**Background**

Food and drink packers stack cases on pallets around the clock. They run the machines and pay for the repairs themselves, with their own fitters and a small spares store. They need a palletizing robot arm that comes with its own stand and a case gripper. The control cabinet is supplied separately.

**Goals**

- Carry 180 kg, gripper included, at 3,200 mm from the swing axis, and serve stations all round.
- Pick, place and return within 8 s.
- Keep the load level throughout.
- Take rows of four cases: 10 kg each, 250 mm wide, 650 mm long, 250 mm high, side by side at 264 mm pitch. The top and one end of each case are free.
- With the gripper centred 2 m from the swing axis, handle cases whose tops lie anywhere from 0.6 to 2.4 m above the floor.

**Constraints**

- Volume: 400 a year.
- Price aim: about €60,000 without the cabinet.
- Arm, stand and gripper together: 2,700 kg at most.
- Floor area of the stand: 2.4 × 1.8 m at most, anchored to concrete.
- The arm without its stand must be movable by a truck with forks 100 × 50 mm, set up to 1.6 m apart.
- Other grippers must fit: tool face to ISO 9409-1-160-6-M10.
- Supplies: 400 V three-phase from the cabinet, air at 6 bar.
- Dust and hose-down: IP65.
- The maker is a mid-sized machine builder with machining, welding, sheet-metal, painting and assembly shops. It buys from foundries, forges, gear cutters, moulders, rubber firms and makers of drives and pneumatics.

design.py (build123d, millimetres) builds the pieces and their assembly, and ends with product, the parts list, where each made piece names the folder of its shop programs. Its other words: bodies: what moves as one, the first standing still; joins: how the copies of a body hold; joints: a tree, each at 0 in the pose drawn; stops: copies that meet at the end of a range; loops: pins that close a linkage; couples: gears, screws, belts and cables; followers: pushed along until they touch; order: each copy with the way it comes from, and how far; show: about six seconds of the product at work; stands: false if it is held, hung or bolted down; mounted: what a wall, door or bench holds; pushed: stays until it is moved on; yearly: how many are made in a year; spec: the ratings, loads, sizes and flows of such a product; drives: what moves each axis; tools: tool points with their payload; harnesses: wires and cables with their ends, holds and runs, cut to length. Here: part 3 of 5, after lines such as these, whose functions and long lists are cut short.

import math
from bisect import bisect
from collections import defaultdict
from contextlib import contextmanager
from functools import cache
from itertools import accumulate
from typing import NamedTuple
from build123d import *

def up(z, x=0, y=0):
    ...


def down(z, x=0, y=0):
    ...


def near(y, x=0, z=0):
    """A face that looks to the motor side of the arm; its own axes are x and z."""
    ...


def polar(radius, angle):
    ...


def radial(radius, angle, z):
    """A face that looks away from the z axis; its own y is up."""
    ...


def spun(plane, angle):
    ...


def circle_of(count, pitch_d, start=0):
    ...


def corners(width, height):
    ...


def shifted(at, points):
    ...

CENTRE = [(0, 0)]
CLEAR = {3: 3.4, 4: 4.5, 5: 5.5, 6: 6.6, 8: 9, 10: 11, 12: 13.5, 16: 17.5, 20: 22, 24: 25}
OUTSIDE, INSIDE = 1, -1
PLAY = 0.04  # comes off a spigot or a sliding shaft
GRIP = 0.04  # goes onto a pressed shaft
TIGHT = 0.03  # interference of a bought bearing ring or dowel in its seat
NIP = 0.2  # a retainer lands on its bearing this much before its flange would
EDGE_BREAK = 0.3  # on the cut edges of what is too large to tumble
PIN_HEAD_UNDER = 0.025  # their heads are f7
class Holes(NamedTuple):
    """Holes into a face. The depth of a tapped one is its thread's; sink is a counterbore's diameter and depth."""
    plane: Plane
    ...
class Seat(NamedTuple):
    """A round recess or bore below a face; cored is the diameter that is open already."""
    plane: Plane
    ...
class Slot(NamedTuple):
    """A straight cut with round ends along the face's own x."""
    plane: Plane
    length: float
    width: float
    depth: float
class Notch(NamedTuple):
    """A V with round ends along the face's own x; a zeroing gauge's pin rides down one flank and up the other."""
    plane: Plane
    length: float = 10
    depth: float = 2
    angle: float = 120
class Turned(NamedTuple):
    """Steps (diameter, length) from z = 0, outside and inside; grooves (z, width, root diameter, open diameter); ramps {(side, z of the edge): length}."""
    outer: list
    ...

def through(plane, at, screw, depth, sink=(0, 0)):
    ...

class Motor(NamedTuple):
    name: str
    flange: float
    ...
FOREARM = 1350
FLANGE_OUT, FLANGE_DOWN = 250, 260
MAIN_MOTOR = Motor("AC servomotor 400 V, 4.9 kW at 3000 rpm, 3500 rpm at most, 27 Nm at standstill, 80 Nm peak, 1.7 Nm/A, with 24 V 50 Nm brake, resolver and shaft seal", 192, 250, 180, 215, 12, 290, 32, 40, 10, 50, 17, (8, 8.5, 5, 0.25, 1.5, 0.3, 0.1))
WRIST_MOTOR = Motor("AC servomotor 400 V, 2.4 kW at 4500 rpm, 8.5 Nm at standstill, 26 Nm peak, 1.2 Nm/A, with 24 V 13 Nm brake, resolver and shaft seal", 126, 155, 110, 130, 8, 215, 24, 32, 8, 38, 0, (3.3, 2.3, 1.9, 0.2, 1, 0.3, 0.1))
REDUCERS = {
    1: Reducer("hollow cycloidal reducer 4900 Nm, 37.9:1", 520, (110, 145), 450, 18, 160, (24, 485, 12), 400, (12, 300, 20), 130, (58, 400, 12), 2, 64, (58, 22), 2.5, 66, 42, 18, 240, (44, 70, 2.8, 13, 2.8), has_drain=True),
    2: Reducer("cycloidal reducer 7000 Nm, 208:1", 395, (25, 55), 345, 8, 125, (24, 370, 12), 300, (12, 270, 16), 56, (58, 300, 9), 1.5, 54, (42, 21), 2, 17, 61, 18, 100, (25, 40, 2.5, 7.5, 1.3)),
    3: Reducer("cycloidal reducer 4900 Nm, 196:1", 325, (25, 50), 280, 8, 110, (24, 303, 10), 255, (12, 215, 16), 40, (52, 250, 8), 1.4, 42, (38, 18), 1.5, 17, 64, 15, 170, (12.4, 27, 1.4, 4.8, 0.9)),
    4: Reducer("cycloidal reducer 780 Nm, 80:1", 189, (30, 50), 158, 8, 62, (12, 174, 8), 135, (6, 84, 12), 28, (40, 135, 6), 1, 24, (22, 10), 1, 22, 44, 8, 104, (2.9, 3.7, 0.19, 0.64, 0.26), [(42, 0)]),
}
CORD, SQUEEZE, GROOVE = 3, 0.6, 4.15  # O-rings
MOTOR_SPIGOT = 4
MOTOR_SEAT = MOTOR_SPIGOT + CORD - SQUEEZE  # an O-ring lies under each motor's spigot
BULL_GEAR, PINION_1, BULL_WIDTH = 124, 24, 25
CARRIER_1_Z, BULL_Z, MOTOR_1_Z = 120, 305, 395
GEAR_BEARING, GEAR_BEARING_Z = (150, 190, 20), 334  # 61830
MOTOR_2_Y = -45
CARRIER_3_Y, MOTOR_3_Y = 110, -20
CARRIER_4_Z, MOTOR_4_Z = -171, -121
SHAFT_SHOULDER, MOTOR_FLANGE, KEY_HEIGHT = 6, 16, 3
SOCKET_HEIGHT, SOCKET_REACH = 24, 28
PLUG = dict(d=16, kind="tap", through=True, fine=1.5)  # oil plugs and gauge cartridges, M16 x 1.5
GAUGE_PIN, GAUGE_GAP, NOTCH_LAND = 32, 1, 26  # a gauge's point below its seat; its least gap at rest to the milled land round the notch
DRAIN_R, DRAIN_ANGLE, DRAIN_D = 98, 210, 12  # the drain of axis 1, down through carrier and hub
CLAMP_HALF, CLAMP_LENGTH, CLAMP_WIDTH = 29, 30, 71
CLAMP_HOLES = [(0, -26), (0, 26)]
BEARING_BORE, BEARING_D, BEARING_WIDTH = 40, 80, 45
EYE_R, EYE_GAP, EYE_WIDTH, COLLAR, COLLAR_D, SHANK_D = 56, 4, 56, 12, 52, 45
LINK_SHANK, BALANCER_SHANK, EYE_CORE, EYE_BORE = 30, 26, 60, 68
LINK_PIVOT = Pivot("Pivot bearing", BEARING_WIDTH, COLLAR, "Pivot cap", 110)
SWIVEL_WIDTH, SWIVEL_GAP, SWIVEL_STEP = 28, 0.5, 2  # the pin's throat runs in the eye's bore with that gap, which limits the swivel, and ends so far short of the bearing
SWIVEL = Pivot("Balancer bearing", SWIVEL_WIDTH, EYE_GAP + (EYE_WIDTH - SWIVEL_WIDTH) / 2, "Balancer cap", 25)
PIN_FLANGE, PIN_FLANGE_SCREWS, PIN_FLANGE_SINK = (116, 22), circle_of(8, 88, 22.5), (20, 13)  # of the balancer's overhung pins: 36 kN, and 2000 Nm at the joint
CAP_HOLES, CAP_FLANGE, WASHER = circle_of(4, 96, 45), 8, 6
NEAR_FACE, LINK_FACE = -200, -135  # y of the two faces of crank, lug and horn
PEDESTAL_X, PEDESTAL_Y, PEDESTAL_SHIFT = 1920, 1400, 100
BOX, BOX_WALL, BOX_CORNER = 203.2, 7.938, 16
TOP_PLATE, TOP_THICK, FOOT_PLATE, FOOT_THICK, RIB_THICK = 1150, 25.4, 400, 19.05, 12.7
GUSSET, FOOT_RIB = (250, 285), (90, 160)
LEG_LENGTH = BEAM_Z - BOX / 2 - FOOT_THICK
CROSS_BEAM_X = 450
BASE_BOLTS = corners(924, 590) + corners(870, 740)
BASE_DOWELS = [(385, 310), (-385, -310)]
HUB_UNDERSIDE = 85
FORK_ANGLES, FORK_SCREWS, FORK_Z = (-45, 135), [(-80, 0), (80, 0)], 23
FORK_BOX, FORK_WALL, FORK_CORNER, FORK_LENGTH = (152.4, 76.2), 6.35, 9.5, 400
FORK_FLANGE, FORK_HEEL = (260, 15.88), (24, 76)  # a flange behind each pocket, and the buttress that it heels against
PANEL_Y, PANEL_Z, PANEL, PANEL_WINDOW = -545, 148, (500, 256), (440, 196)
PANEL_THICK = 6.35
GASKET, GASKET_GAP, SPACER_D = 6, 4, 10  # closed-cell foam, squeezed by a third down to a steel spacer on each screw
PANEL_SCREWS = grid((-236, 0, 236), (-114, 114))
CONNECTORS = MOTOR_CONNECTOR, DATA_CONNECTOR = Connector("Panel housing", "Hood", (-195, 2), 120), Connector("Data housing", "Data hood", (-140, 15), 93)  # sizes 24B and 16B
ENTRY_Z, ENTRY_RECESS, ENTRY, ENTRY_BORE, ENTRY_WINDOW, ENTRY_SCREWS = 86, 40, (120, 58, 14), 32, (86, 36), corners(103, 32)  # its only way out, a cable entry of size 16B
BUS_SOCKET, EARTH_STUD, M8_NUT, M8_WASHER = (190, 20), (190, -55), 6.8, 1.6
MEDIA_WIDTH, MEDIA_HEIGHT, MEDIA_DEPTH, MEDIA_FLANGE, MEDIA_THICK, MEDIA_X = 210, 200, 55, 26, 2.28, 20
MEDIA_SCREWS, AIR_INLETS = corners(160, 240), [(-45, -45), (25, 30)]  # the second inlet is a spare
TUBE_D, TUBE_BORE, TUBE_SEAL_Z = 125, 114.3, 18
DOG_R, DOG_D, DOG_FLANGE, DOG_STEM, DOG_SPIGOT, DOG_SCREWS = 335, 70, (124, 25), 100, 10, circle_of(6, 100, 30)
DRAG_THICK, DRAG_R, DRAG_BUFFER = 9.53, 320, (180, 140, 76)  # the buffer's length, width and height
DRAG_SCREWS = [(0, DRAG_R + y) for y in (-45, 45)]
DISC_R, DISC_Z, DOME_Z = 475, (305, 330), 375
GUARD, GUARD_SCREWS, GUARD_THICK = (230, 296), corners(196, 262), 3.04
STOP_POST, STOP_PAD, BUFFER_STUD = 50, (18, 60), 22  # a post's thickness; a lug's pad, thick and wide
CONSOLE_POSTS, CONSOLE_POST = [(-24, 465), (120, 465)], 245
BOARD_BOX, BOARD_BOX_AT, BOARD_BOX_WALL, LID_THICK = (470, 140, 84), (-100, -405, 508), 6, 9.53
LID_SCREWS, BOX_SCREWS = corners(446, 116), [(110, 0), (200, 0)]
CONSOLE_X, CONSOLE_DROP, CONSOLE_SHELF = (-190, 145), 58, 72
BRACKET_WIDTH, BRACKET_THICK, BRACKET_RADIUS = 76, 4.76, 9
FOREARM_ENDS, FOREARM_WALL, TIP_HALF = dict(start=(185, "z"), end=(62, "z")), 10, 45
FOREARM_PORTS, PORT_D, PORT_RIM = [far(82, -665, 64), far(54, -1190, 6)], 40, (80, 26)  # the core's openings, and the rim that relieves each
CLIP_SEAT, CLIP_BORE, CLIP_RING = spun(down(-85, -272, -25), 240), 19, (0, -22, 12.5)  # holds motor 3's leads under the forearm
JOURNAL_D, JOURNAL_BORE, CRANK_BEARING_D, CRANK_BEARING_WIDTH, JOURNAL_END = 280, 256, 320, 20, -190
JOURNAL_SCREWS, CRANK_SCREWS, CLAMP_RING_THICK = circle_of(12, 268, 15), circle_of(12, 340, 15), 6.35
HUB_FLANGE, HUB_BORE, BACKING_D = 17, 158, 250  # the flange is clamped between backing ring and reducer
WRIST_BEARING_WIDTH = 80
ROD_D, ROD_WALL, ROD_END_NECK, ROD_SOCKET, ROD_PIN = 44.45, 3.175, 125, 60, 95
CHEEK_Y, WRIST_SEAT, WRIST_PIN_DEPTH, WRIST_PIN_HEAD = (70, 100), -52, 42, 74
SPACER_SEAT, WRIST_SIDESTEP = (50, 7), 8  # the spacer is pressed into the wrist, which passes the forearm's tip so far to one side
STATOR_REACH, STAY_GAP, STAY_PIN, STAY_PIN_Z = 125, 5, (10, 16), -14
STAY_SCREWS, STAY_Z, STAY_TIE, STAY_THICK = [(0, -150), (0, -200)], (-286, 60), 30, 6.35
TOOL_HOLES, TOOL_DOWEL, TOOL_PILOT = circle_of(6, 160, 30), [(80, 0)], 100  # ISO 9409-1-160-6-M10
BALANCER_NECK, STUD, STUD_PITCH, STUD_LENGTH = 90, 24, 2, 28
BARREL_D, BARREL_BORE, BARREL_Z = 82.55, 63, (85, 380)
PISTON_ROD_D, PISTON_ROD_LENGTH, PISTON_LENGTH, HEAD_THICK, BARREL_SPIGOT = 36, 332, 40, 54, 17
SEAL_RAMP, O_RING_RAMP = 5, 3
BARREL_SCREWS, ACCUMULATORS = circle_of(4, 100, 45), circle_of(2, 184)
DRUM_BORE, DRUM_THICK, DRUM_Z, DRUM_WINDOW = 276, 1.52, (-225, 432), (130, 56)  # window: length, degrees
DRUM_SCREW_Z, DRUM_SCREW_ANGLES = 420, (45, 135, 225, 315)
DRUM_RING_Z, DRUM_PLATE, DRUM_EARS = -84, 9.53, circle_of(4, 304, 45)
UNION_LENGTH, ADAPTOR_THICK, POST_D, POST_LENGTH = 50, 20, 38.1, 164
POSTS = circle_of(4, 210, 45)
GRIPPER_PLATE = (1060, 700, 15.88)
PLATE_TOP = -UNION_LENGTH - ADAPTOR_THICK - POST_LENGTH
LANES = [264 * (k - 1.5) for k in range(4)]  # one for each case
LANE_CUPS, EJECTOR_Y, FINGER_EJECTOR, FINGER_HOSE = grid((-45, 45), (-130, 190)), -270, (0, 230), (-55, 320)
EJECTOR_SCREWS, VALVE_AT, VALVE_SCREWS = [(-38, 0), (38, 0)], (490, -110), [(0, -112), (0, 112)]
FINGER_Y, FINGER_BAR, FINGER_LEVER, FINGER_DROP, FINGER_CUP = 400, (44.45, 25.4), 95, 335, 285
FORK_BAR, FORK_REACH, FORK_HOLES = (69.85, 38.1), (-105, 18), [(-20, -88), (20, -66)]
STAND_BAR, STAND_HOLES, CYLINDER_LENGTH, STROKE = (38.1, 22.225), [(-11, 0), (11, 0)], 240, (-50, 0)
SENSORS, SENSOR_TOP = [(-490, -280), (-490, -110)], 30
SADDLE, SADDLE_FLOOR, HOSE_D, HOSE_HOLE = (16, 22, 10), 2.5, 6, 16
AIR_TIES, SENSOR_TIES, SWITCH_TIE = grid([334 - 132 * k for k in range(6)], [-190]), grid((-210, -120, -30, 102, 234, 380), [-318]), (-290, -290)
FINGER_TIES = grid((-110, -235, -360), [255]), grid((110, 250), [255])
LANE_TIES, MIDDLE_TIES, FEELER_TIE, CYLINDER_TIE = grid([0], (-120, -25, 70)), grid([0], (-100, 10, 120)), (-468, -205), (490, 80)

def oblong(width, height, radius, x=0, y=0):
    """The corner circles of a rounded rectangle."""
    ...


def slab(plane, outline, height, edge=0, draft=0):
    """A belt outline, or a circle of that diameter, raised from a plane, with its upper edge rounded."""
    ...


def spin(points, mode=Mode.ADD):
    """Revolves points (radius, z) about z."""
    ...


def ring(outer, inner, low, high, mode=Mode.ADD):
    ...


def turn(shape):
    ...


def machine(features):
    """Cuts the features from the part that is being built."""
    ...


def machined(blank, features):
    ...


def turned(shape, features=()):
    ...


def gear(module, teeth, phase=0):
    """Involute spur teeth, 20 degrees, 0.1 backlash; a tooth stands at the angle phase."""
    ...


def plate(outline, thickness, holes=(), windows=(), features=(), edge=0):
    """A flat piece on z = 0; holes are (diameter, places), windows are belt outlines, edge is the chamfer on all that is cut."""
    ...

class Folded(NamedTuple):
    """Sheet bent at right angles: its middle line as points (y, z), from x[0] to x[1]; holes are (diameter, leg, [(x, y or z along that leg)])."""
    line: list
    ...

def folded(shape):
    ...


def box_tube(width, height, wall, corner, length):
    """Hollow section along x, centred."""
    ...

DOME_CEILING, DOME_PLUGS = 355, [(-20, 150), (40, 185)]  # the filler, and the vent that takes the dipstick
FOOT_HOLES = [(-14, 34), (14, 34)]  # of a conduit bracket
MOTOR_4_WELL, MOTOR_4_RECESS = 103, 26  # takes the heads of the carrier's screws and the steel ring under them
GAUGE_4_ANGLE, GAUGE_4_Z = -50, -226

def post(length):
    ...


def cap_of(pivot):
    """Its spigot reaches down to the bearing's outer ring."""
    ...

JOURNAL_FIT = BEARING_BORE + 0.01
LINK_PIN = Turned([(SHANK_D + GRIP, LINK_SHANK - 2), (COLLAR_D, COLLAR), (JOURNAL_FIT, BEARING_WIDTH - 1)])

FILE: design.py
LINK_PIN = LINK_PIN._replace(inner=[(CLEAR[12], LINK_PIN.length)])
BALANCER_PIN = Turned([(SHANK_D + GRIP, BALANCER_SHANK - 2), PIN_FLANGE, (EYE_BORE - 2 * SWIVEL_GAP, SWIVEL.collar - SWIVEL_STEP), (COLLAR_D, SWIVEL_STEP), (JOURNAL_FIT, SWIVEL_WIDTH - 1)])
PIN_FLANGE_TOP = BALANCER_SHANK - 2 + PIN_FLANGE[1]
BALANCER_PIN_HOLES = [through(up(PIN_FLANGE_TOP), PIN_FLANGE_SCREWS, 12, PIN_FLANGE[1], PIN_FLANGE_SINK), Holes(up(BALANCER_PIN.length), CENTRE, 12, 22, "tap")]
PIN_WASHER = Turned([(COLLAR_D, WASHER)], [(CLEAR[12], WASHER)])
PIVOT_CAP, BALANCER_CAP = cap_of(LINK_PIVOT), cap_of(SWIVEL)
TIP_SPIGOT = TIP_HALF - WRIST_BEARING_WIDTH / 2 + NIP
WRIST_RETAINER = Turned([(BEARING_D - 0.1, TIP_SPIGOT), (110, CAP_FLANGE)], [(66, TIP_SPIGOT), (COLLAR_D + 1, CAP_FLANGE)]), [through(up(TIP_SPIGOT + CAP_FLANGE), CAP_HOLES, 6, CAP_FLANGE)]
WRIST_PIN_END = WRIST_SEAT - WRIST_PIN_DEPTH + 2
WRIST_PIN_SINK, M16_WASHER = (32, 23), 3
WRIST_PIN = Turned([(JOURNAL_FIT, WRIST_BEARING_WIDTH / 2 - WRIST_PIN_END), (COLLAR_D, CHEEK_Y[0] - WRIST_BEARING_WIDTH / 2), (WRIST_PIN_HEAD - PLAY, CHEEK_Y[1] - CHEEK_Y[0])],
                   [(CLEAR[16], CHEEK_Y[1] - WRIST_PIN_END - WRIST_PIN_SINK[1]), WRIST_PIN_SINK])

PULLER_THREAD = Holes(up(WRIST_PIN.length - WRIST_PIN_SINK[1]), CENTRE, 20, 30, "tap")  # takes a puller's spindle once the screw is out
WRIST_SPACER = Turned([(SPACER_SEAT[0] + GRIP, -WRIST_SEAT - WRIST_BEARING_WIDTH / 2)], [(BEARING_BORE + 0.2, -WRIST_SEAT - WRIST_BEARING_WIDTH / 2)])
CABLE_TUBE = Turned([(TUBE_D + 2 * GRIP, CARRIER_1_Z - 7 - HUB_UNDERSIDE), (138, 6), (TUBE_D, DOME_Z + 5 - CARRIER_1_Z)], [(TUBE_BORE, DOME_Z + 4 - HUB_UNDERSIDE)],
                    [(TUBE_SEAL_Z, GROOVE, TUBE_D - 5, TUBE_D + 2 * GRIP)])
STOP_DOG = Turned([(DOG_D - PLAY, DOG_SPIGOT), DOG_FLANGE, (DOG_D, DOG_STEM)]), [through(down(DOG_SPIGOT), DOG_SCREWS, 12, DOG_FLANGE[1])]
PRESSURE_RING = Turned([(MOTOR_4_WELL - 0.5, WASHER)], [(58, WASHER)]), [through(up(WASHER), REDUCERS[4].carrier_holes, 12, WASHER)]
BACKING_LENGTH, BACKING_SPIGOT = CARRIER_3_Y - HUB_FLANGE - MOTOR_3_Y, HUB_FLANGE - 2
BACKING_SEAL_Z = BACKING_LENGTH + 5
BACKING_RING = (Turned([(BACKING_D, BACKING_LENGTH), (HUB_BORE - 2 * PLAY, BACKING_SPIGOT)], [(MAIN_MOTOR.spigot, MOTOR_SEAT), (170, BACKING_LENGTH - 16 - MOTOR_SEAT), (56, BACKING_SPIGOT + 16)],
                       [(BACKING_SEAL_Z, GROOVE, HUB_BORE - 5, HUB_BORE)]),
                [through(down(0), REDUCERS[3].carrier_holes, 16, BACKING_LENGTH, (26, 17)), Holes(down(0), MAIN_MOTOR.holes, 12, 22, "tap")])
FLANGE_LENGTH = FLANGE_DOWN + CARRIER_4_Z - REDUCERS[4].flange[1]
FLANGE_D = 200
FLANGE_PLUG, NOTCH_4 = radial(FLANGE_D / 2, 180, 17), spun(radial(FLANGE_D / 2, GAUGE_4_ANGLE, FLANGE_DOWN + GAUGE_4_Z), 90)
TOOL_FLANGE = (Turned([(FLANGE_D, FLANGE_LENGTH)], [(TOOL_PILOT, 7), (0, 7), (122, FLANGE_LENGTH - 27), (REDUCERS[4].case_d, 13)]),
               [Holes(down(0), TOOL_HOLES, 10, 13, "tap"), Holes(down(0), TOOL_DOWEL, 10 - TIGHT, 10, "ream"), Holes(up(FLANGE_LENGTH), REDUCERS[4].case_holes, 8, 18, "tap"),
                Holes(FLANGE_PLUG, CENTRE, 16, 22, "tap", False, (24, 6), 1.5), Holes(FLANGE_PLUG, CENTRE, 6, 41), Notch(NOTCH_4, 12)])
POST, CONSOLE_SPACER = post(POST_LENGTH), post(CONSOLE_POST)
ADAPTOR = (Turned([(250, ADAPTOR_THICK), (TOOL_PILOT - PLAY, 5)], [(70, ADAPTOR_THICK + 5)]),
           [through(up(ADAPTOR_THICK), TOOL_HOLES, 10, ADAPTOR_THICK), through(up(ADAPTOR_THICK), POSTS, 12, ADAPTOR_THICK, (20, 12.5)), Holes(up(ADAPTOR_THICK), TOOL_DOWEL, 10 - TIGHT, 10, "ream")])

RELIEF = GROOVE, STUD - 3, STUD
BARREL_LENGTH = BARREL_Z[1] - BARREL_Z[0]
BALANCER_BARREL = Turned([(BARREL_D, BARREL_LENGTH)], [(BARREL_BORE, BARREL_LENGTH)], ramps={(INSIDE, BARREL_LENGTH): SEAL_RAMP}), [Holes(radial(BARREL_D / 2, 180, 7), CENTRE, 3, 11, through=True)]  # with its breather
HEAD_Z, HEAD_D, HEAD_LENGTH, ROD_BORE = BARREL_Z[1] - BARREL_SPIGOT, DRUM_BORE - 0.2, BARREL_SPIGOT + HEAD_THICK, PISTON_ROD_D + 0.15
# Grooves: piston seal ISO 7425-1, guide ring, rod seal ISO 5597, wiper ISO 6195 type A (its lip stands out through the shoulder), and the O-ring between rod and piston
PISTON_SEAL, GUIDE_RING, ROD_SEAL, WIPER = (16, 4.2, 52, BARREL_BORE), (44, GROOVE, 39.1, ROD_BORE), (52, 6.3, 44, ROD_BORE), (63.5, 5, 44, 41.5)
OIL_ROOM, WIPER_HEIGHT = (46, 41), 8
ROD_O_RING = STUD_LENGTH + 3, GROOVE, PISTON_ROD_D - 5, PISTON_ROD_D
PISTON = (Turned([(BARREL_BORE - 0.1, PISTON_LENGTH)], [(STUD - STUD_PITCH, STUD_LENGTH), (PISTON_ROD_D, PISTON_LENGTH - STUD_LENGTH)], [PISTON_SEAL], {(INSIDE, PISTON_LENGTH): O_RING_RAMP}),
          [Holes(up(PISTON_LENGTH), CENTRE, STUD, PISTON_LENGTH, "tap", True, fine=STUD_PITCH), Holes(down(0), circle_of(4, 42), 6, 8)])  # for a pin spanner, which tightens piston and eye against each other
PISTON_ROD = Turned([(STUD, STUD_LENGTH), (PISTON_ROD_D - 2 * PLAY, PISTON_ROD_LENGTH), (STUD, STUD_LENGTH)], [], [(STUD_LENGTH - GROOVE, *RELIEF), (STUD_LENGTH + PISTON_ROD_LENGTH, *RELIEF), ROD_O_RING],
                    {(OUTSIDE, STUD_LENGTH + PISTON_ROD_LENGTH): SEAL_RAMP})
OIL_WAY_Z, PORT_THREAD, BONDED_SEAL = BARREL_SPIGOT + 18, 12, 1.5
OIL_WAYS = [radial(HEAD_D / 2, angle, OIL_WAY_Z) for angle in (0, 180)]
BALANCER_HEAD = (Turned([(BARREL_BORE - PLAY, BARREL_SPIGOT), (HEAD_D, HEAD_THICK)], [OIL_ROOM, (ROD_BORE, WIPER[0] - OIL_ROOM[1]), (WIPER[3], HEAD_LENGTH - WIPER[0])],
                        [(4, GROOVE, BARREL_BORE - 5, BARREL_BORE), GUIDE_RING, ROD_SEAL, WIPER]),
                 [through(down(BARREL_SPIGOT), BARREL_SCREWS, 10, HEAD_THICK), *[Holes(face, ACCUMULATORS, 16, PORT_THREAD + 0.5, "tap", fine=1.5) for face in (down(BARREL_SPIGOT), up(HEAD_LENGTH))],
                  Holes(up(HEAD_LENGTH), ACCUMULATORS, 5, HEAD_LENGTH - OIL_WAY_Z),
                  *[cut for way in OIL_WAYS for cut in (Holes(way, CENTRE, 16, 22, "tap", False, (24, 6), 1.5), Holes(way, CENTRE, 10, 116))],
                  *[Holes(radial(HEAD_D / 2, angle, DRUM_SCREW_Z - HEAD_Z), CENTRE, 6, 17, "tap") for angle in DRUM_SCREW_ANGLES]])


def make_link_pin():
    return turned(LINK_PIN)


def make_balancer_pin():
    return turned(BALANCER_PIN, BALANCER_PIN_HOLES)


def make_pin_washer():
    return turned(PIN_WASHER)


def make_pivot_cap():
    return turned(*PIVOT_CAP)


def make_balancer_cap():
    return turned(*BALANCER_CAP)


def make_wrist_retainer():
    return turned(*WRIST_RETAINER)


def make_wrist_pin():
    return turned(WRIST_PIN, [PULLER_THREAD])


def make_wrist_spacer():
    return turned(WRIST_SPACER)


def make_cable_tube():
    return turned(CABLE_TUBE)


def make_stop_dog():
    return turned(*STOP_DOG)


def make_pressure_ring():
    return turned(*PRESSURE_RING)


def make_backing_ring():
    return turned(*BACKING_RING)


def make_tool_flange():
    return turned(*TOOL_FLANGE)


def make_post():
    return turned(*POST)


def make_console_spacer():
    return turned(*CONSOLE_SPACER)


def make_adaptor():
    return turned(*ADAPTOR)


def make_balancer_barrel():
    return turned(*BALANCER_BARREL)


def make_piston():
    return turned(*PISTON)


def make_piston_rod():
    return turned(PISTON_ROD)


def make_balancer_head():
    return turned(*BALANCER_HEAD)


# --- Input pinions: a keyed sleeve on the motor's shaft, a neck, and the teeth at the far end; a bolt through it draws it onto the shaft's shoulder
class Pinion(NamedTuple):
    motor: Motor
    module: float
    teeth: int
    start: float  # from the motor's flange to the teeth
    width: float
    bolt: float  # its length
    is_sunk: bool = False

    @property
    def blank(self):
        sleeve, length = self.motor.shaft_length + 10, self.start - SHAFT_SHOULDER + self.width
        neck = min(math.floor(self.module * (self.teeth - 2.5) - 0.5), self.motor.sleeve - 4)
        return Turned([(self.motor.sleeve, sleeve), (neck, length - sleeve - self.width), (self.module * (self.teeth + 2), self.width)],
                      [(self.motor.shaft, self.motor.shaft_length), (0, length - self.motor.shaft_length)])

    @property
    def keyway(self):
        """From the axis to its floor, and its length."""
        return self.motor.shaft / 2 + KEY_HEIGHT + 0.3, self.motor.shaft_length - SHAFT_SHOULDER

    @property
    def bolt_hole(self):
        screw = self.motor.screw
        return through(up(self.blank.length), CENTRE, screw, self.blank.length - self.motor.shaft_length, (1.5 * screw + 2, screw + 1) if self.is_sunk else (0, 0))


def sun_pinion(motor, reducer, wall, *bolt):
    return Pinion(motor, reducer.module, reducer.sun, wall + reducer.length + 1, reducer.gear_width + 2, *bolt)


PINIONS = {1: Pinion(MAIN_MOTOR, REDUCERS[1].module, PINION_1, MOTOR_1_Z - BULL_Z - BULL_WIDTH - 1, BULL_WIDTH + 2, 60, True), 2: sun_pinion(MAIN_MOTOR, REDUCERS[2], -MOTOR_2_Y, 180),
           3: sun_pinion(MAIN_MOTOR, REDUCERS[3], CARRIER_3_Y - MOTOR_3_Y, 240), 4: sun_pinion(WRIST_MOTOR, REDUCERS[4], MOTOR_4_Z - CARRIER_4_Z, 100, True)}


def make_pinion(axis):
    p = PINIONS[axis]
    teeth_z = p.blank.length - p.width
    with BuildPart() as pinion:
        turn(p.blank)
        with BuildSketch(up(teeth_z)):
            Circle(p.module * p.teeth)
            add(gear(p.module, p.teeth), mode=Mode.SUBTRACT)
        extrude(amount=p.width, mode=Mode.SUBTRACT)
        Box(p.keyway[0], p.motor.key, p.keyway[1], align=(Align.MIN, Align.CENTER, Align.MIN), mode=Mode.SUBTRACT)  # DIN 6885
        machine([p.bolt_hole])
    return pinion.part


# ======================================================================================================================
# Sheet, plate and sawn pieces
# ======================================================================================================================


def triangle(width, height):
    """A rib with its square corner at the origin, sniped for the weld."""
    with BuildPart() as piece:
        with BuildSketch():
            Polygon((12, 0), (width, 0), (width, 12), (12, height), (0, height), (0, 12), align=None)
        extrude(amount=RIB_THICK)
    return piece.part


def make_gusset():
    return triangle(*GUSSET)


def make_foot_rib():
    return triangle(*FOOT_RIB)


def make_foot_plate(edge=EDGE_BREAK):
    return plate(oblong(FOOT_PLATE, FOOT_PLATE, 15), FOOT_THICK, [(24, corners(320, 320) + CENTRE)], edge=edge)  # anchor holes and a vent


TOP_PLATE_HOLES = [Holes(up(TOP_THICK), BASE_BOLTS, 24, TOP_THICK, "tap", True), Holes(up(TOP_THICK), BASE_DOWELS, 20 - TIGHT, TOP_THICK, "ream", True)]


def make_top_plate(features=TOP_PLATE_HOLES, edge=EDGE_BREAK):
    return plate(oblong(TOP_PLATE, TOP_PLATE, 20), TOP_THICK, [(690, CENTRE)], features=features, edge=edge)


def pedestal_box(length):
    return box_tube(BOX, BOX, BOX_WALL, BOX_CORNER, length)


def mitred_beam(length):
    """Its long side is at -y."""
    with BuildPart() as beam:
        add(pedestal_box(length))
        for side in (-1, 1):
            split(bisect_by=Plane((side * (length - BOX) / 2, 0, 0), z_dir=(-side, -1, 0)))
    return beam.part


def make_leg():
    return pedestal_box(LEG_LENGTH)


def make_long_beam():
    return mitred_beam(PEDESTAL_X)


def make_side_beam():
    return mitred_beam(PEDESTAL_Y)


# Taps, reamer and bolts run out into these; they are in both walls, so that one beam serves both sides
CROSS_BEAM_HOLES = [Holes(face, [(y - PEDESTAL_SHIFT, side * (CROSS_BEAM_X - x)) for x, y in BASE_BOLTS + corners(*(2 * v for v in BASE_DOWELS[0])) if x > 0], CLEAR[24], BOX_WALL, through=True) for side, face in ((1, up(BOX / 2)), (-1, down(-BOX / 2)))]


def make_cross_beam():
    return machined(pedestal_box(PEDESTAL_Y - 2 * BOX), CROSS_BEAM_HOLES)


FORK_DROP = 16  # of the screws below the pocket's middle
FORK_POCKET_HOLES = [Holes(near(y), [(x, -FORK_DROP) for x, _ in FORK_SCREWS], d, FORK_WALL, through=True) for y, d in ((-FORK_BOX[0] / 2, 25), (FORK_BOX[0] / 2 - FORK_WALL, CLEAR[12]))]


def make_fork_pocket():
    with BuildPart() as pocket:
        add(box_tube(*FORK_BOX, FORK_WALL, FORK_CORNER, FORK_LENGTH))
        chamfer(pocket.faces().filter_by(Plane.YZ).edges(), EDGE_BREAK)
        machine(FORK_POCKET_HOLES)
    return pocket.part


FORK_FLANGE_HOLES = [through(up(FORK_FLANGE[1]), FORK_SCREWS, 12, FORK_FLANGE[1])]


def make_fork_flange():
    return bar(FORK_FLANGE[0], (FORK_DROP - FORK_BOX[1] / 2, FORK_DROP + FORK_BOX[1] / 2), (0, FORK_FLANGE[1]), FORK_FLANGE_HOLES)


ROD_START = ROD_END_NECK - ROD_SOCKET
TIE_ROD_HOLES = [Holes(near(-ROD_D / 2), [(-ROD_PIN, 0), (ROD_PIN - FOREARM, 0)], 8, ROD_D, "ream", True)]


def make_tie_rod():
    with BuildPart() as rod:
        with BuildSketch(Plane.YZ.offset(ROD_START - FOREARM)):
            Circle(ROD_D / 2)
            Circle(ROD_D / 2 - ROD_WALL, mode=Mode.SUBTRACT)
        extrude(amount=FOREARM - 2 * ROD_START)
        machine(TIE_ROD_HOLES)
    return rod.part


def make_drag_ring():
    """A ring round the reducer's carrier, with a tongue under the buffer."""
    rim, half, tip = 230, 30, DRAG_R + DRAG_BUFFER[1] / 2 - 8
    root = math.sqrt((rim + half) ** 2 - (2 * half) ** 2)
    return plate([(0, 0, rim), (2 * half, root, -half), (half - 8, tip, 8), (8 - half, tip, 8), (-2 * half, root, -half)], DRAG_THICK, [(REDUCERS[1].carrier_d + 1, CENTRE), (CLEAR[8], DRAG_SCREWS)])


MEDIA_FRAME = Pos(MEDIA_X, 0, PANEL_THICK) * Rot(0, 0, 90)
on_panel = lambda points: [(MEDIA_X - y, x) for x, y in points]
CONNECTOR_PLATE_HOLES = [Holes(up(PANEL_THICK), at, d, PANEL_THICK, "tap", True, fine=fine) for at, d, fine in (
    ([hole for c in CONNECTORS for hole in shifted(c.at, c.screws)], 4, 0), (on_panel(MEDIA_SCREWS), 5, 0), ([EARTH_STUD], 8, 0), ([BUS_SOCKET], 20, 1.5))]


def make_connector_plate(features=CONNECTOR_PLATE_HOLES):
    return plate(oblong(*PANEL, 14), PANEL_THICK, [(CLEAR[6], PANEL_SCREWS), (20, on_panel(AIR_INLETS[:1]))], [oblong(*c.window, 3, *c.at) for c in CONNECTORS], features)


CONNECTOR_GASKET = oblong(*PANEL, 14), oblong(*PANEL_WINDOW, 15), (SPACER_D, PANEL_SCREWS)
BOX_GASKET = oblong(*BOARD_BOX[:2], 14), oblong(BOARD_BOX[0] - 14, BOARD_BOX[1] - 14, 46), (SPACER_D, LID_SCREWS)


def gasket(outline, window, holes):
    return plate(outline, GASKET, [holes], [window])


def make_connector_gasket():
    return gasket(*CONNECTOR_GASKET)


LID_HOLES = [through(up(LID_THICK), LID_SCREWS, 5, LID_THICK)]


def make_box_lid(features=LID_HOLES):
    return plate(oblong(*BOARD_BOX[:2], 14), LID_THICK, features=features)


def make_box_gasket():
    return gasket(*BOX_GASKET)


def make_rear_guard():
    return plate(oblong(*GUARD, 12), GUARD_THICK, [(CLEAR[6], GUARD_SCREWS)])


CLAMP_RING_HOLES = [through(up(CLAMP_RING_THICK), JOURNAL_SCREWS, 5, CLAMP_RING_THICK)]


def make_clamp_ring(features=CLAMP_RING_HOLES):
    return plate(294, CLAMP_RING_THICK, [(JOURNAL_BORE, CENTRE)], features=features)


CRANK_SPIGOT = LINK_FACE - JOURNAL_END - 2 * CRANK_BEARING_WIDTH + NIP
CRANK_RETAINER = Turned([(CRANK_BEARING_D - 0.4, CRANK_SPIGOT), (354, CAP_FLANGE)], [(306, CRANK_SPIGOT + CAP_FLANGE)]), [through(up(CRANK_SPIGOT + CAP_FLANGE), CRANK_SCREWS, 6, CAP_FLANGE)]


def make_crank_retainer():
    return turned(*CRANK_RETAINER)


def make_torque_stay(edge=EDGE_BREAK):
    fork = oblong(STAY_PIN[0] + 0.3, 40, 5, 0, STAY_PIN_Z - FLANGE_DOWN - 10)
    return plate(oblong(40, STAY_Z[1] - STAY_Z[0], 8, 0, sum(STAY_Z) / 2), STAY_THICK, [(CLEAR[6], STAY_SCREWS)], [fork, *[oblong(12, 5, 2, 0, STAY_TIE + z) for z in (-9, 9)]], edge=edge)


def angle_bracket(height, clamp_holes):
    middle = BRACKET_THICK / 2
    return Folded([(52, middle), (middle, middle), (middle, height)], (-BRACKET_WIDTH / 2, BRACKET_WIDTH / 2), BRACKET_THICK, [(CLEAR[8], 0, FOOT_HOLES), (CLEAR[6], 1, clamp_holes)])


RISER_CLAMP, ELBOW_CLAMP = spun(near(0, 0, 200), 90), spun(near(0, 0, 250), 180)
RISER_BRACKET = angle_bracket(218, [(y, RISER_CLAMP.origin.Z) for _, y in CLAMP_HOLES])
ELBOW_BRACKET = angle_bracket(290, [(0, ELBOW_CLAMP.origin.Z + y) for _, y in CLAMP_HOLES])
CONSOLE_Y, CONSOLE_Z = NEAR_FACE - CONSOLE_POST - BRACKET_THICK / 2, BOARD_BOX_AT[2] - BRACKET_THICK / 2
CONSOLE = Folded([(CONSOLE_Y + CONSOLE_SHELF, CONSOLE_Z), (CONSOLE_Y, CONSOLE_Z), (CONSOLE_Y, CONSOLE_Z - CONSOLE_DROP)], CONSOLE_X, BRACKET_THICK,
                 [(CLEAR[6], 0, [(BOARD_BOX_AT[0] + x, BOARD_BOX_AT[1]) for x, _ in BOX_SCREWS]), (CLEAR[12], 1, CONSOLE_POSTS)])
MEDIA_HALF = [(MEDIA_WIDTH / 2 + MEDIA_FLANGE, MEDIA_THICK / 2), (MEDIA_WIDTH / 2, MEDIA_THICK / 2), (MEDIA_WIDTH / 2, MEDIA_DEPTH - MEDIA_THICK / 2)]
MEDIA_PANEL = Folded(MEDIA_HALF + [(-y, z) for y, z in MEDIA_HALF[::-1]], (-MEDIA_HEIGHT / 2, MEDIA_HEIGHT / 2), MEDIA_THICK,
                     [(CLEAR[5], 0, MEDIA_SCREWS[1::2]), (16.5, 2, AIR_INLETS), (CLEAR[5], 4, MEDIA_SCREWS[::2])], 1.5 * MEDIA_THICK)


def make_riser_bracket():
    return folded(RISER_BRACKET)


def make_elbow_bracket():
    return folded(ELBOW_BRACKET)


def make_console():
    return folded(CONSOLE)


def make_media_panel():
    return folded(MEDIA_PANEL)


DRUM_HOLES = [through(radial(DRUM_BORE / 2 + DRUM_THICK, angle, DRUM_SCREW_Z), CENTRE, 6, 3) for angle in DRUM_SCREW_ANGLES]
DRUM_PORT = Holes(radial(DRUM_BORE / 2 + DRUM_THICK, 180, HEAD_Z + OIL_WAY_Z), CENTRE, 26, 3, through=True)  # over the lower oil plug
EARED_DISC = [entry for x, y in DRUM_EARS for entry in ((x, y, 13), -40, (0, 0, 148), -40)]
DRUM_RING_HOLES = [Holes(up(DRUM_PLATE), DRUM_EARS, 8, DRUM_PLATE, "tap", True)]


def make_drum():
    """The balancer's rolled shroud, with a window on each side of the pivot."""
    length, arc = DRUM_WINDOW
    with BuildPart() as drum:
        ring(DRUM_BORE + 2 * DRUM_THICK, DRUM_BORE, *DRUM_Z)
        with BuildSketch(up(-length / 2)):
            for side in (90, 270):
                Polygon(polar(50, side - arc / 2), polar(200, side - arc / 2), polar(200, side + arc / 2), polar(50, side + arc / 2), align=None)
        extrude(amount=length, mode=Mode.SUBTRACT)
        cut = drum.faces().filter_by(GeomType.PLANE).edges()
        chamfer([edge for edge in cut if edge.length > 2 * DRUM_THICK], EDGE_BREAK)
        machine([*DRUM_HOLES, DRUM_PORT])
    return drum.part


def make_drum_ring(features=DRUM_RING_HOLES):
    return plate(EARED_DISC, DRUM_PLATE, [(DRUM_BORE + 2 * DRUM_THICK + 0.3, CENTRE)], features=features)


def make_drum_lid():
    return plate(EARED_DISC, DRUM_PLATE, [(CLEAR[8], DRUM_EARS)])


# --- Gripper
STAND_Y = FINGER_Y - CYLINDER_LENGTH
PIVOT_Z = PLATE_TOP + FORK_BAR[1] / 2
HUB_AT, HUB_SCREWS = (-430, -330), [(-87, 0), (87, 0)]
in_lanes = lambda y, points: [(lane + a, y + b) for lane in LANES for a, b in points]
CUPS, EJECTORS = in_lanes(0, LANE_CUPS), [*in_lanes(EJECTOR_Y, CENTRE), FINGER_EJECTOR]
GRIPPER_PLATE_HOLES = [Holes(up(GRIPPER_PLATE[2]), at, d, GRIPPER_PLATE[2], "tap", True, fine=fine) for at, d, fine in (
    (CUPS, 16, 1.5), (SENSORS, 12, 1), (in_lanes(FINGER_Y, FORK_HOLES), 8, 0),
    ([hole for at in EJECTORS for hole in shifted(at, EJECTOR_SCREWS)] + shifted(VALVE_AT, VALVE_SCREWS) + shifted(HUB_AT, HUB_SCREWS), 5, 0))]
GRIPPER_PLATE_HOLES += [through(up(GRIPPER_PLATE[2]), at, screw, GRIPPER_PLATE[2]) for at, screw in ((POSTS, 12), (in_lanes(STAND_Y, STAND_HOLES), 6))]
SADDLE_ANGLES = dict.fromkeys([*AIR_TIES, *SENSOR_TIES, SWITCH_TIE, *sum(FINGER_TIES, [])], 0) | dict.fromkeys([*in_lanes(0, LANE_TIES), *MIDDLE_TIES, FEELER_TIE, CYLINDER_TIE], 90)
GRIPPER_PLATE_HOLES += [Holes(up(GRIPPER_PLATE[2]), list(SADDLE_ANGLES), 4, 10, "tap")]


def make_gripper_plate(features=GRIPPER_PLATE_HOLES):
    windows = [oblong(130, 380, 30, sum(pair) / 2, 30) for pair in (LANES[:2], LANES[2:])]
    return plate(oblong(*GRIPPER_PLATE[:2], 12), GRIPPER_PLATE[2], [(HOSE_HOLE, in_lanes(0, [FINGER_HOSE]))], windows, features)


def side_face(x, z=0):
    return Plane((x, 0, z), (0, 1, 0), (1, 0, 0))


HINGE_PIN, TAIL_PIN, TONGUE, CLEVIS_TOP = 10, 8, 16, 14  # pins and tongue of ISO 6432, bore 25
clevis = lambda width, thick, z, pin: [Slot(spun(near(-thick / 2, 0, z), 90), 2 * CLEVIS_TOP + 4, TONGUE + 0.3, thick + 0.5), Holes(side_face(width / 2, z), CENTRE, pin - TIGHT, width, "ream", True)]
FINGER_CUTS = [*clevis(*FINGER_BAR, FINGER_LEVER, HINGE_PIN), Holes(side_face(FINGER_BAR[0] / 2), CENTRE, 12, FINGER_BAR[0], "ream", True),
               Holes(near(-FINGER_BAR[1] / 2, 0, -FINGER_CUP), CENTRE, depth=FINGER_BAR[1], **PLUG)]
FORK_CUTS = [Slot(spun(up(FORK_BAR[1] / 2), 90), 60, FINGER_BAR[0] + 0.4, FORK_BAR[1] + 0.5), through(up(FORK_BAR[1] / 2), FORK_HOLES, 8, FORK_BAR[1]),
             Holes(side_face(FORK_BAR[0] / 2), CENTRE, HINGE_PIN - TIGHT, FORK_BAR[0], "ream", True)]
STAND_HEIGHT = FORK_BAR[1] / 2 + FINGER_LEVER
STAND_CUTS = [*clevis(*STAND_BAR, STAND_HEIGHT, TAIL_PIN), Holes(down(0), STAND_HOLES, 6, 16, "tap")]


def bar(width, y, z, features):
    with BuildPart() as piece:
        with Locations((0, y[0], z[0])):
            Box(width, y[1] - y[0], z[1] - z[0], align=(Align.CENTER, Align.MIN, Align.MIN))
        machine(features)
    return piece.part


def make_finger(features=FINGER_CUTS):
    return bar(FINGER_BAR[0], (-FINGER_BAR[1] / 2, FINGER_BAR[1] / 2), (-FINGER_DROP, FINGER_LEVER + CLEVIS_TOP), features)


def make_finger_fork(features=FORK_CUTS):
    return bar(FORK_BAR[0], FORK_REACH, (-FORK_BAR[1] / 2, FORK_BAR[1] / 2), features)


def make_cylinder_stand(features=STAND_CUTS):
    return bar(STAND_BAR[0], (-STAND_BAR[1] / 2, STAND_BAR[1] / 2), (0, STAND_HEIGHT + CLEVIS_TOP), features)


# ======================================================================================================================
# Bought parts
# ======================================================================================================================


def stack(*steps, z=0, bore=0, features=()):
    """A plain round part of steps (diameter, length) from z; a negative diameter is a hexagon across its flats."""
    with BuildPart() as part:
        for d, length in steps:
            with BuildSketch(up(z)):
                Circle(d / 2) if d > 0 else RegularPolygon(-d / 2, 6, major_radius=False)
                if bore:
                    Circle(bore / 2, mode=Mode.SUBTRACT)
            extrude(amount=length)
            z += length
        machine(features)
    return part.part


def pilot(bore):
    """The spigot that slides into a large milled bore."""
    return round(0.9995 * bore, 2)


def with_socket(part, top, key, depth):
    with BuildPart() as screw:
        add(part)
        with BuildSketch(up(top)):
            RegularPolygon(key / 2, 6, major_radius=False)
        extrude(amount=-depth, mode=Mode.SUBTRACT)
    return screw.part


CAP_HEADS = {3: (5.5, 2.5), 4: (7, 3), 5: (8.5, 4), 6: (10, 5), 8: (13, 6), 10: (16, 8), 12: (18, 10), 16: (24, 14), 20: (30, 17)}  # ISO 4762: head, key


def make_screw(d, length):
    head, key = CAP_HEADS[d]
    return with_socket(stack((d, length), (head, d), z=-length), d, key, 0.55 * d)


def make_o_ring(bore):
    with BuildPart() as seal:
        Torus((bore + CORD) / 2, CORD / 2)
    return seal.part

def make_race(bore, outside, width, part, inner):
    """One ring of a bearing; the two part at that diameter, along raceways that lean both ways."""
    lean, gap, free = min(width / 8, 4), -0.03 if inner else 0.03, bore if inner else outside
    with BuildPart() as race:
        spin([(free / 2, 0), (part / 2 + gap, 0), (part / 2 + gap - lean, width / 2), (part / 2 + gap, width), (free / 2, width)])
    return race.part


def make_swivel_race(inner):
    """One ring of a spherical roller bearing; the two part along the outer raceway, a sphere about its centre."""
    with BuildPart() as race:
        ring(BEARING_D, BEARING_BORE, 0, SWIVEL_WIDTH)
        with Locations((0, 0, SWIVEL_WIDTH / 2)):
            Sphere(35 + (-0.03 if inner else 0.03), mode=Mode.INTERSECT if inner else Mode.SUBTRACT)
    return race.part


# --- Servomotors: the flange's face is z = 0 and the shaft points to -z
def motor_room(m):
    """Diameters of the stator and of the rear chamber, and z of the wall between them."""
    return round(0.72 * m.flange), round(0.66 * m.flange), m.length - 100


def make_motor_housing(m):
    stator, rear, wall = motor_room(m)
    with BuildPart() as housing:
        for width, across, low, high in ((m.flange, m.across_corners, 0, MOTOR_FLANGE), (m.flange - 12, m.pitch_d + m.screw, MOTOR_FLANGE, wall + 5), (m.flange - 28, m.pitch_d - 3 * m.screw, wall + 5, m.length - 10)):
            with BuildSketch(up(low)):
                Rectangle(width, width)
                Circle(across / 2, mode=Mode.INTERSECT)
                with Locations(*m.holes):
                    Circle(1.4 * m.screw if low else CLEAR[m.screw] / 2, mode=Mode.SUBTRACT)
            extrude(amount=high - low)
        add(slab(up(m.length - 10), 0.62 * m.flange, 10, 5))
        ring(pilot(m.spigot), 0, -MOTOR_SPIGOT, 0)
        ring(m.shaft + 6.1, 0, -MOTOR_SPIGOT, wall + 20, Mode.SUBTRACT)
        ring(stator, 0, 30, wall, Mode.SUBTRACT)
        ring(rear, 0, wall + 20, m.length - 14, Mode.SUBTRACT)
        for z in (8, wall + 2):
            ring(m.shaft + 34, 0, z, z + 16, Mode.SUBTRACT)
    return housing.part


def make_motor_stator(m):
    stator, _, wall = motor_room(m)
    return stack((stator - 12, 14), (stator, wall - 64), (stator - 12, 14), z=33, bore=0.6 * stator + 1.5)


def make_motor_rotor(m):
    stator, _, wall = motor_room(m)
    end = m.shaft_length - SHAFT_SHOULDER
    with BuildPart() as rotor:
        add(stack((m.shaft - 0.01, end), (m.shaft + 6, SHAFT_SHOULDER + 30.1), (m.shaft + 12, 16.9), (0.6 * stator, wall - 64), (m.shaft + 12, 16.9), (m.shaft + 6, 82), z=-m.shaft_length))
        with Locations((0, 0, 2 - m.shaft_length)):
            Box(m.shaft / 2 + KEY_HEIGHT, m.key - 0.02, end - 4, align=(Align.MIN, Align.CENTER, Align.MIN))
        machine([m.shaft_thread])
    return rotor.part


def make_motor_bearing(m):
    return stack((m.shaft + 34, 16), bore=m.shaft + 6.04)


def make_motor_brake(m):
    _, rear, wall = motor_room(m)
    return stack((rear, 26), (rear - 14, 10), z=wall + 20, bore=m.shaft + 6.6)


def make_motor_resolver(m):
    _, rear, wall = motor_room(m)
    return stack((rear, 4), (m.shaft + 36, 18), z=wall + 60, bore=m.shaft + 6.6)


def make_motor_socket():
    """Rotatable M23 angle socket; its mouth looks along x."""
    with BuildPart() as socket:
        add(slab(up(0), oblong(26, 26, 4), 4))
        add(slab(up(4), 24, SOCKET_HEIGHT + 10, 6))
        add(slab(side_face(0, SOCKET_HEIGHT), 23, SOCKET_REACH))
    return socket.part


# --- Cycloidal reducers
def disc_zone(r):
    return r.discs[0], r.discs[0] + 2 * r.discs[1]


def main_bearing(r):
    """Bore, outside diameter and width of a reducer's angular-contact bearings."""
    _, circle, pin = r.pins
    return circle - 2 * pin, circle + pin + 2, 1.5 * pin


def case_seal(r):
    """Bore and height of the O-ring on a case's pilot."""
    return r.case_d - 5, r.flange[1] + 6


def carrier_threads(r):
    return Holes(down(0), r.carrier_holes, r.carrier_screws[2], min(r.discs[0] - 3, 35), "tap", True)


def make_reducer_case(r):
    (low, high), (_, seat, width), (count, circle, pin), (seal, seal_z) = disc_zone(r), main_bearing(r), r.pins, case_seal(r)
    with BuildPart() as case:
        ring(pilot(r.case_d), r.carrier_d + 0.6, r.neck, r.length)
        ring(r.flange_d, r.case_d - 1, *r.flange)
        ring(seat, 0, low - width, high + width, Mode.SUBTRACT)
        ring(r.case_d, seal, seal_z - 2, seal_z + 2, Mode.SUBTRACT)
        machine([through(down(r.flange[0]), r.case_holes, r.case_screws[2], r.flange[1] - r.flange[0])])
        with BuildSketch(up(low)):  # the ring of pins
            Circle(seat / 2)
            Circle(circle / 2, mode=Mode.SUBTRACT)
            with PolarLocations(circle / 2, count):
                Circle(pin / 2)
        extrude(amount=high - low)
    return case.part


def make_reducer_carrier(r):
    (low, high), (seat, _, width) = disc_zone(r), main_bearing(r)
    with BuildPart() as carrier:
        ring(pilot(r.carrier_d), r.bore, 0, r.length)
        ring(r.case_d, seat - 0.06, low - width - 0.05, high + width + 0.05, Mode.SUBTRACT)
        ring(r.face_seal + 8, r.face_seal, 0, CORD - SQUEEZE, Mode.SUBTRACT)
        with BuildSketch(up(low - 0.1)):  # three posts join its two halves through the discs
            Circle(r.case_d / 2)
            with PolarLocations(r.crank_circle / 2, 3, 60):
                Circle(r.cam_d / 2 - r.throw - 0.5, mode=Mode.SUBTRACT)
        extrude(amount=high - low + 0.2, mode=Mode.SUBTRACT)
        machine([carrier_threads(r), Holes(up(r.length), circle_of(3, r.crank_circle), 0.6 * r.cam_d + 0.06, r.length - low + 8, through=True)])
        machine([Holes(down(0), [at], 10.03, 11, through=True) for at in r.dowels])
        if r.has_drain:  # a gutter under the discs leads the oil to it from the bore and from the lower bearing
            floor = spun(up(low), DRAIN_ANGLE)
            machine([Slot(Plane(floor.location * Pos((seat + r.bore) / 4, 0)), (seat - r.bore) / 2, DRAIN_D, width - 2), Holes(floor, [(DRAIN_R, 0)], DRAIN_D, low, through=True)])
    return carrier.part


def make_reducer_crank(r):
    (low, _), thick = disc_zone(r), r.discs[1]
    with BuildPart() as crank:
        ring(0.6 * r.cam_d, 0, low - 7, r.length + 2)
        add([slab(up(low + k * (thick + 0.7), side * r.throw), r.cam_d - 0.06, thick - 0.7) for k, side in enumerate((1, -1))])
        extrude(up(r.length + 2) * gear(r.module, r.planet, 180 + 180 / r.planet), r.gear_width, dir=(0, 0, 1))
    return crank.part


def make_reducer_disc(r):
    """One lobe fewer than there are pins: the path of a pin's centre, set in by the pin's radius and 0.15 of play."""
    count, circle, pin = r.pins

    def rim(lobes):
        a = math.tau * lobes / (count - 1)
        orbit, swing = Vector(math.cos(a), math.sin(a)) * circle / 2, Vector(math.cos(count * a), math.sin(count * a)) * r.throw
        return orbit - swing - (orbit - swing * count).normalized() * (pin / 2 + 0.15)

    arcs = [Edge.make_three_point_arc(*(rim(k + f) for f in part)) for k in range(count - 1) for part in ((-0.15, 0, 0.15), (0.15, 0.5, 0.85))]
    with BuildPart() as disc:
        extrude(up(0.4) * Face(Wire(arcs)), r.discs[1] - 0.8, dir=(0, 0, 1))
        machine([Holes(up(r.discs[1]), at, d, r.discs[1], through=True) for at, d in ((circle_of(6, r.crank_circle), r.cam_d), (CENTRE, r.bore + 2 * r.throw + 1))])
    return disc.part


def make_reducer_bearing(r):
    bore, outside, width = main_bearing(r)
    return stack((outside, width), bore=bore)


def make_centre_gear():
    """Sold with the reducer, which carries its lower end; that bearing is left out"""
    r = REDUCERS[1]
    bull, journal = BULL_Z - CARRIER_1_Z, GEAR_BEARING_Z - CARRIER_1_Z
    with BuildPart() as centre:
        ring(158, 0, r.length + 0.05, journal)
        ring(GEAR_BEARING[0] + TIGHT, 0, journal, journal + GEAR_BEARING[2])
        extrude(up(r.length + 2) * gear(r.module, r.sun), r.gear_width, dir=(0, 0, 1))
        extrude(up(bull) * gear(r.module, BULL_GEAR), BULL_WIDTH, dir=(0, 0, 1))
        ring(r.bore, 0, 0, DOME_CEILING, Mode.SUBTRACT)
    return centre.part


# --- Fittings
def make_clamp_half(bore):
    """The parting is z = 0; the conduit runs along x."""
    with BuildPart() as half:
        add(slab(down(0), oblong(CLAMP_LENGTH, CLAMP_WIDTH, 5), CLAMP_HALF))
        Cylinder(bore / 2, CLAMP_LENGTH, rotation=(0, 90, 0), mode=Mode.SUBTRACT)
        machine([through(up(0), CLAMP_HOLES, 6, CLAMP_HALF)])
    return half.part


def make_blind_grommet(lip=3):
    inside = PORT_RIM[1] + lip
    return stack((PORT_D + 4, lip), (PORT_D, PORT_RIM[1]), (PORT_D + 10, lip), z=-inside, features=[Seat(down(-inside), PORT_D - 7, inside)])


def make_grommet(hole, wall, hose_d):
    return stack((hole + 2, 2), (hole, wall), (hole + 6, 2), z=-2 - wall, bore=hose_d - 0.4)


def make_tie_saddle():
    """The bundle lies along x, over the sunk screw; the tie passes under it through the slot."""
    with BuildPart() as saddle:
        add(slab(up(0), oblong(*SADDLE[:2], 3), SADDLE[2], 1))
        with Locations((0, 0, SADDLE[2] - 2.5)):
            Box(8, SADDLE[1], 2, mode=Mode.SUBTRACT)
        machine([through(up(SADDLE[2]), CENTRE, 4, SADDLE[2], (7.6, SADDLE[2] - SADDLE_FLOOR))])
    return saddle.part


def make_cable_clip():
    """The leads run along x."""
    _, y, radius = CLIP_RING
    with BuildPart() as clip:
        add(plate(oblong(14, 12 - y, 2, 0, 3 + y / 2), 2, [(CLEAR[6], CENTRE)]))
        with Locations(CLIP_RING):
            Cylinder(radius - 0.5, 15, rotation=(0, 90, 0))
            Cylinder(CLIP_BORE / 2, 15, rotation=(0, 90, 0), mode=Mode.SUBTRACT)
    return clip.part


HOOD_BASE, HOOD_HEIGHT, HOOD_GLAND, HOOD_INSERT = 28, 70, 42, 22


def make_panel_housing(c):
    with BuildPart() as housing:
        add(plate(oblong(c.width, c.length + 20, 5), 4, [(CLEAR[4], c.screws)]))
        add([slab(up(4), oblong(c.width, c.length, 5), HOOD_BASE - 4), slab(down(0), oblong(c.window[0] - 1, c.window[1] - 2, 3), HOOD_INSERT)])
        with BuildPart(mode=Mode.PRIVATE) as lever:  # a locking lever at each end, closed
            add(slab(side_face(-c.width / 2 - 3), [(c.length / 2 - 20, 18, 7), (c.length / 2 + 9, 26, 5), (c.length / 2 + 9, 40, 5), (c.length / 2 - 20, 40, 7)], c.width + 6))
            add(slab(up(0), oblong(c.width + 1, c.length + 21, 1), HOOD_HEIGHT), mode=Mode.SUBTRACT)
            add(slab(Plane(side_face(-c.width / 2 - 3).location * Pos(c.length / 2 - 20, 18)), 8, c.width + 6))
        with PolarLocations(0, 2):
            add(lever.part)
    return housing.part


def make_hood(c):
    with BuildPart() as hood:
        add(slab(up(0), oblong(c.width, c.length, 8), HOOD_HEIGHT, 7))
        add(stack((-30, 12), (27, 24), z=c.gland_end - 36).moved(near(0, 0, HOOD_GLAND).location))
    return hood.part


def make_cable_entry():
    """Each cable is pushed through a sealing membrane of its own; these are drawn as one bore round the bundle"""
    return plate(oblong(*ENTRY[:2], 6), ENTRY[2], [(CLEAR[5], ENTRY_SCREWS), (ENTRY_BORE, CENTRE)])


def make_air_inlet():
    """Bulkhead elbow; outside, the hose leaves toward -x."""
    with BuildPart() as elbow:
        add(stack((16, 22), (-24, 8), (20, 28), z=-22))
        add(slab(side_face(-34, 24), 17, 34))
    return elbow.part


def make_buffer(stop):
    d, length, stud = stop.buffer
    return stack((stud, BUFFER_STUD), (d, 5), (d - 4, length - 13), (d, 8), z=-BUFFER_STUD)


DRAG_THREADS = Holes(down(0), [(x, -y) for x, y in DRAG_SCREWS], 8, 16, "tap")


def make_drag_buffer():
    length, width, height = DRAG_BUFFER
    with BuildPart() as buffer:
        with Locations((0, DRAG_R, height / 2)):
            Box(length, width - 4, height - 4)
            Box(16, width, height)
            with GridLocations(length - 10, 0, 2, 1):
                Box(10, width, height)
        machine([DRAG_THREADS])
    return buffer.part


def make_gauge_cartridge():
    """Its pin stands back, until the mastering probe pushes it onto the land."""
    with BuildPart() as cartridge:
        add(stack((16, 24), (-19, 8), (16, 14), z=-24))
        spin([(0, -GAUGE_PIN), (0.3, -GAUGE_PIN), (2, 1.7 - GAUGE_PIN), (2, 0), (0, 0)])
    return cartridge.part


def make_flat_sided_pin(d, length, pressed):
    """Its head is ground to a sliding fit and relieved along x, so that it locates only across."""
    with BuildPart() as pin:
        add(stack((d, pressed)))
        with BuildSketch(up(pressed)):
            Circle((d - PIN_HEAD_UNDER) / 2)
            Polygon((0.4 * d, 0), (0, 0.7 * d), (-0.4 * d, 0), (0, -0.7 * d), align=None, mode=Mode.INTERSECT)
        extrude(amount=length - pressed)
    return pin.part


def make_lip_seal(groove):
    """A U-cup round the piston rod, open toward -z, with its lips spread as they are before fitting."""
    height, outer, inner = groove[1] - 0.4, groove[2] / 2, PISTON_ROD_D / 2 - PLAY
    with BuildPart() as seal:
        spin([(inner - SQUEEZE, 0), (inner + 1.2, 0), ((inner + outer) / 2, height / 2), (outer - 1.2, 0), (outer + SQUEEZE, 0), (outer, height), (inner, height)])
    return seal.part


def make_wiper():
    """Its foot snaps into the groove; its lip leans in onto the rod toward +z, as it is before fitting."""
    foot, outer, neck, rod = WIPER[1] - 0.2, WIPER[2] / 2 + 0.1, WIPER[3] / 2 - 0.2, PISTON_ROD_D / 2 - PLAY
    with BuildPart() as wiper:
        spin([(rod + 0.8, 0), (outer, 0), (outer, foot), (neck, foot), (rod + 0.4, WIPER_HEIGHT), (rod - SQUEEZE, WIPER_HEIGHT), (rod + 0.8, foot - 1)])
    return wiper.part


def make_port_fitting(*steps):
    """A fitting on an M16 x 1.5 stud end, ISO 9974."""
    return stack((16, PORT_THREAD + BONDED_SEAL), *steps, z=-PORT_THREAD)


def make_guide_ring():
    with BuildPart() as guide:
        add(stack((GUIDE_RING[2], 4), bore=PISTON_ROD_D))
        Box(PISTON_ROD_D, 2, PISTON_ROD_D, align=(Align.MIN, Align.CENTER, Align.CENTER), mode=Mode.SUBTRACT)
    return guide.part


def make_accumulator():
    with BuildPart() as shell:
        ring(76, 0, 14, 232)
        fillet(shell.edges().filter_by(GeomType.CIRCLE), 22)
        add([make_port_fitting((-27, 14)), stack((16, 16), z=231)])
        ring(68, 0, 28, 218, Mode.SUBTRACT)
        ring(8, 0, -PORT_THREAD, 28, Mode.SUBTRACT)
    return shell.part


UNION_STAY = Holes(radial(STATOR_REACH, 180, STAY_PIN_Z), CENTRE, 8, 16, "tap", True)
UNION_INLETS, UNION_OUTLETS = [(-STATOR_REACH, y, STAY_PIN_Z) for y in (-52, -80)], [(122, -14, -39), (122, 14, -39)]


def make_union_rotor():
    with BuildPart() as rotor:
        add(stack((224, 22), (200, UNION_LENGTH - 23), (206, 1), (TOOL_PILOT - PLAY, 5), z=-UNION_LENGTH, bore=70))
        add(slab(up(-UNION_LENGTH), oblong(30, 56, 4, UNION_OUTLETS[0][0] - 15), 22))
        machine([through(up(0), TOOL_HOLES, 10, UNION_LENGTH), Seat(down(-UNION_LENGTH), TOOL_PILOT, 7), *[Holes(face, TOOL_DOWEL, 10.03, 12, through=True) for face in (up(0), down(-UNION_LENGTH))]])
    return rotor.part


def make_union_stator():
    with BuildPart() as stator:
        add([slab(up(-27.9), 240, 26.8), slab(up(-27.9), oblong(70, 115, 5, -90, -40), 26.8)])
        machine([Seat(up(0), 200.1, 30), UNION_STAY])
    return stator.part


def make_suction_cup(d):
    """Bellows cup, open toward -z."""
    r = d / 2
    with BuildPart() as cup:
        spin([(3, 0), (0.45 * r, 0), (0.45 * r, -6), (0.8 * r, -12), (0.5 * r, -18), (r, -30), (r - 2, -30), (0.5 * r - 3, -19), (3, -17)])
    return cup.part


PLUNGER_DROP, PLUNGER_TOP, HOLDER_LENGTH = 62, 42, 32


def make_cup_holder():
    with BuildPart() as holder:
        add(stack((-24, HOLDER_LENGTH), (16, 18), z=-HOLDER_LENGTH))
        add(slab(near(0, 0, -20), 13, 26))
    return holder.part


def block_unit(size, screws, foot):
    """A box of that size on a thin foot with two screw holes."""
    with BuildPart() as unit:
        add([plate(oblong(*foot, 4), 4, [(CLEAR[5], screws)]), slab(up(4), oblong(*size[:2], 4), size[2] - 4, 2)])
    return unit.part


EJECTOR, VALVES, HUB = (62, 44, 58), (76, 200, 78), (160, 30, 34)


def make_valve_terminal():
    with BuildPart() as valves:
        add(block_unit(VALVES, VALVE_SCREWS, (76, 240)))
        with Locations((0, 0, VALVES[2])), GridLocations(0, 20, 1, 7):
            Box(VALVES[0], 1.5, 70, mode=Mode.SUBTRACT)
    return valves.part


CYLINDER_PORTS, PORT_HEIGHT, PORT_REACH, AIR_PISTON = (23, 116), 28, 18, (83, 106)
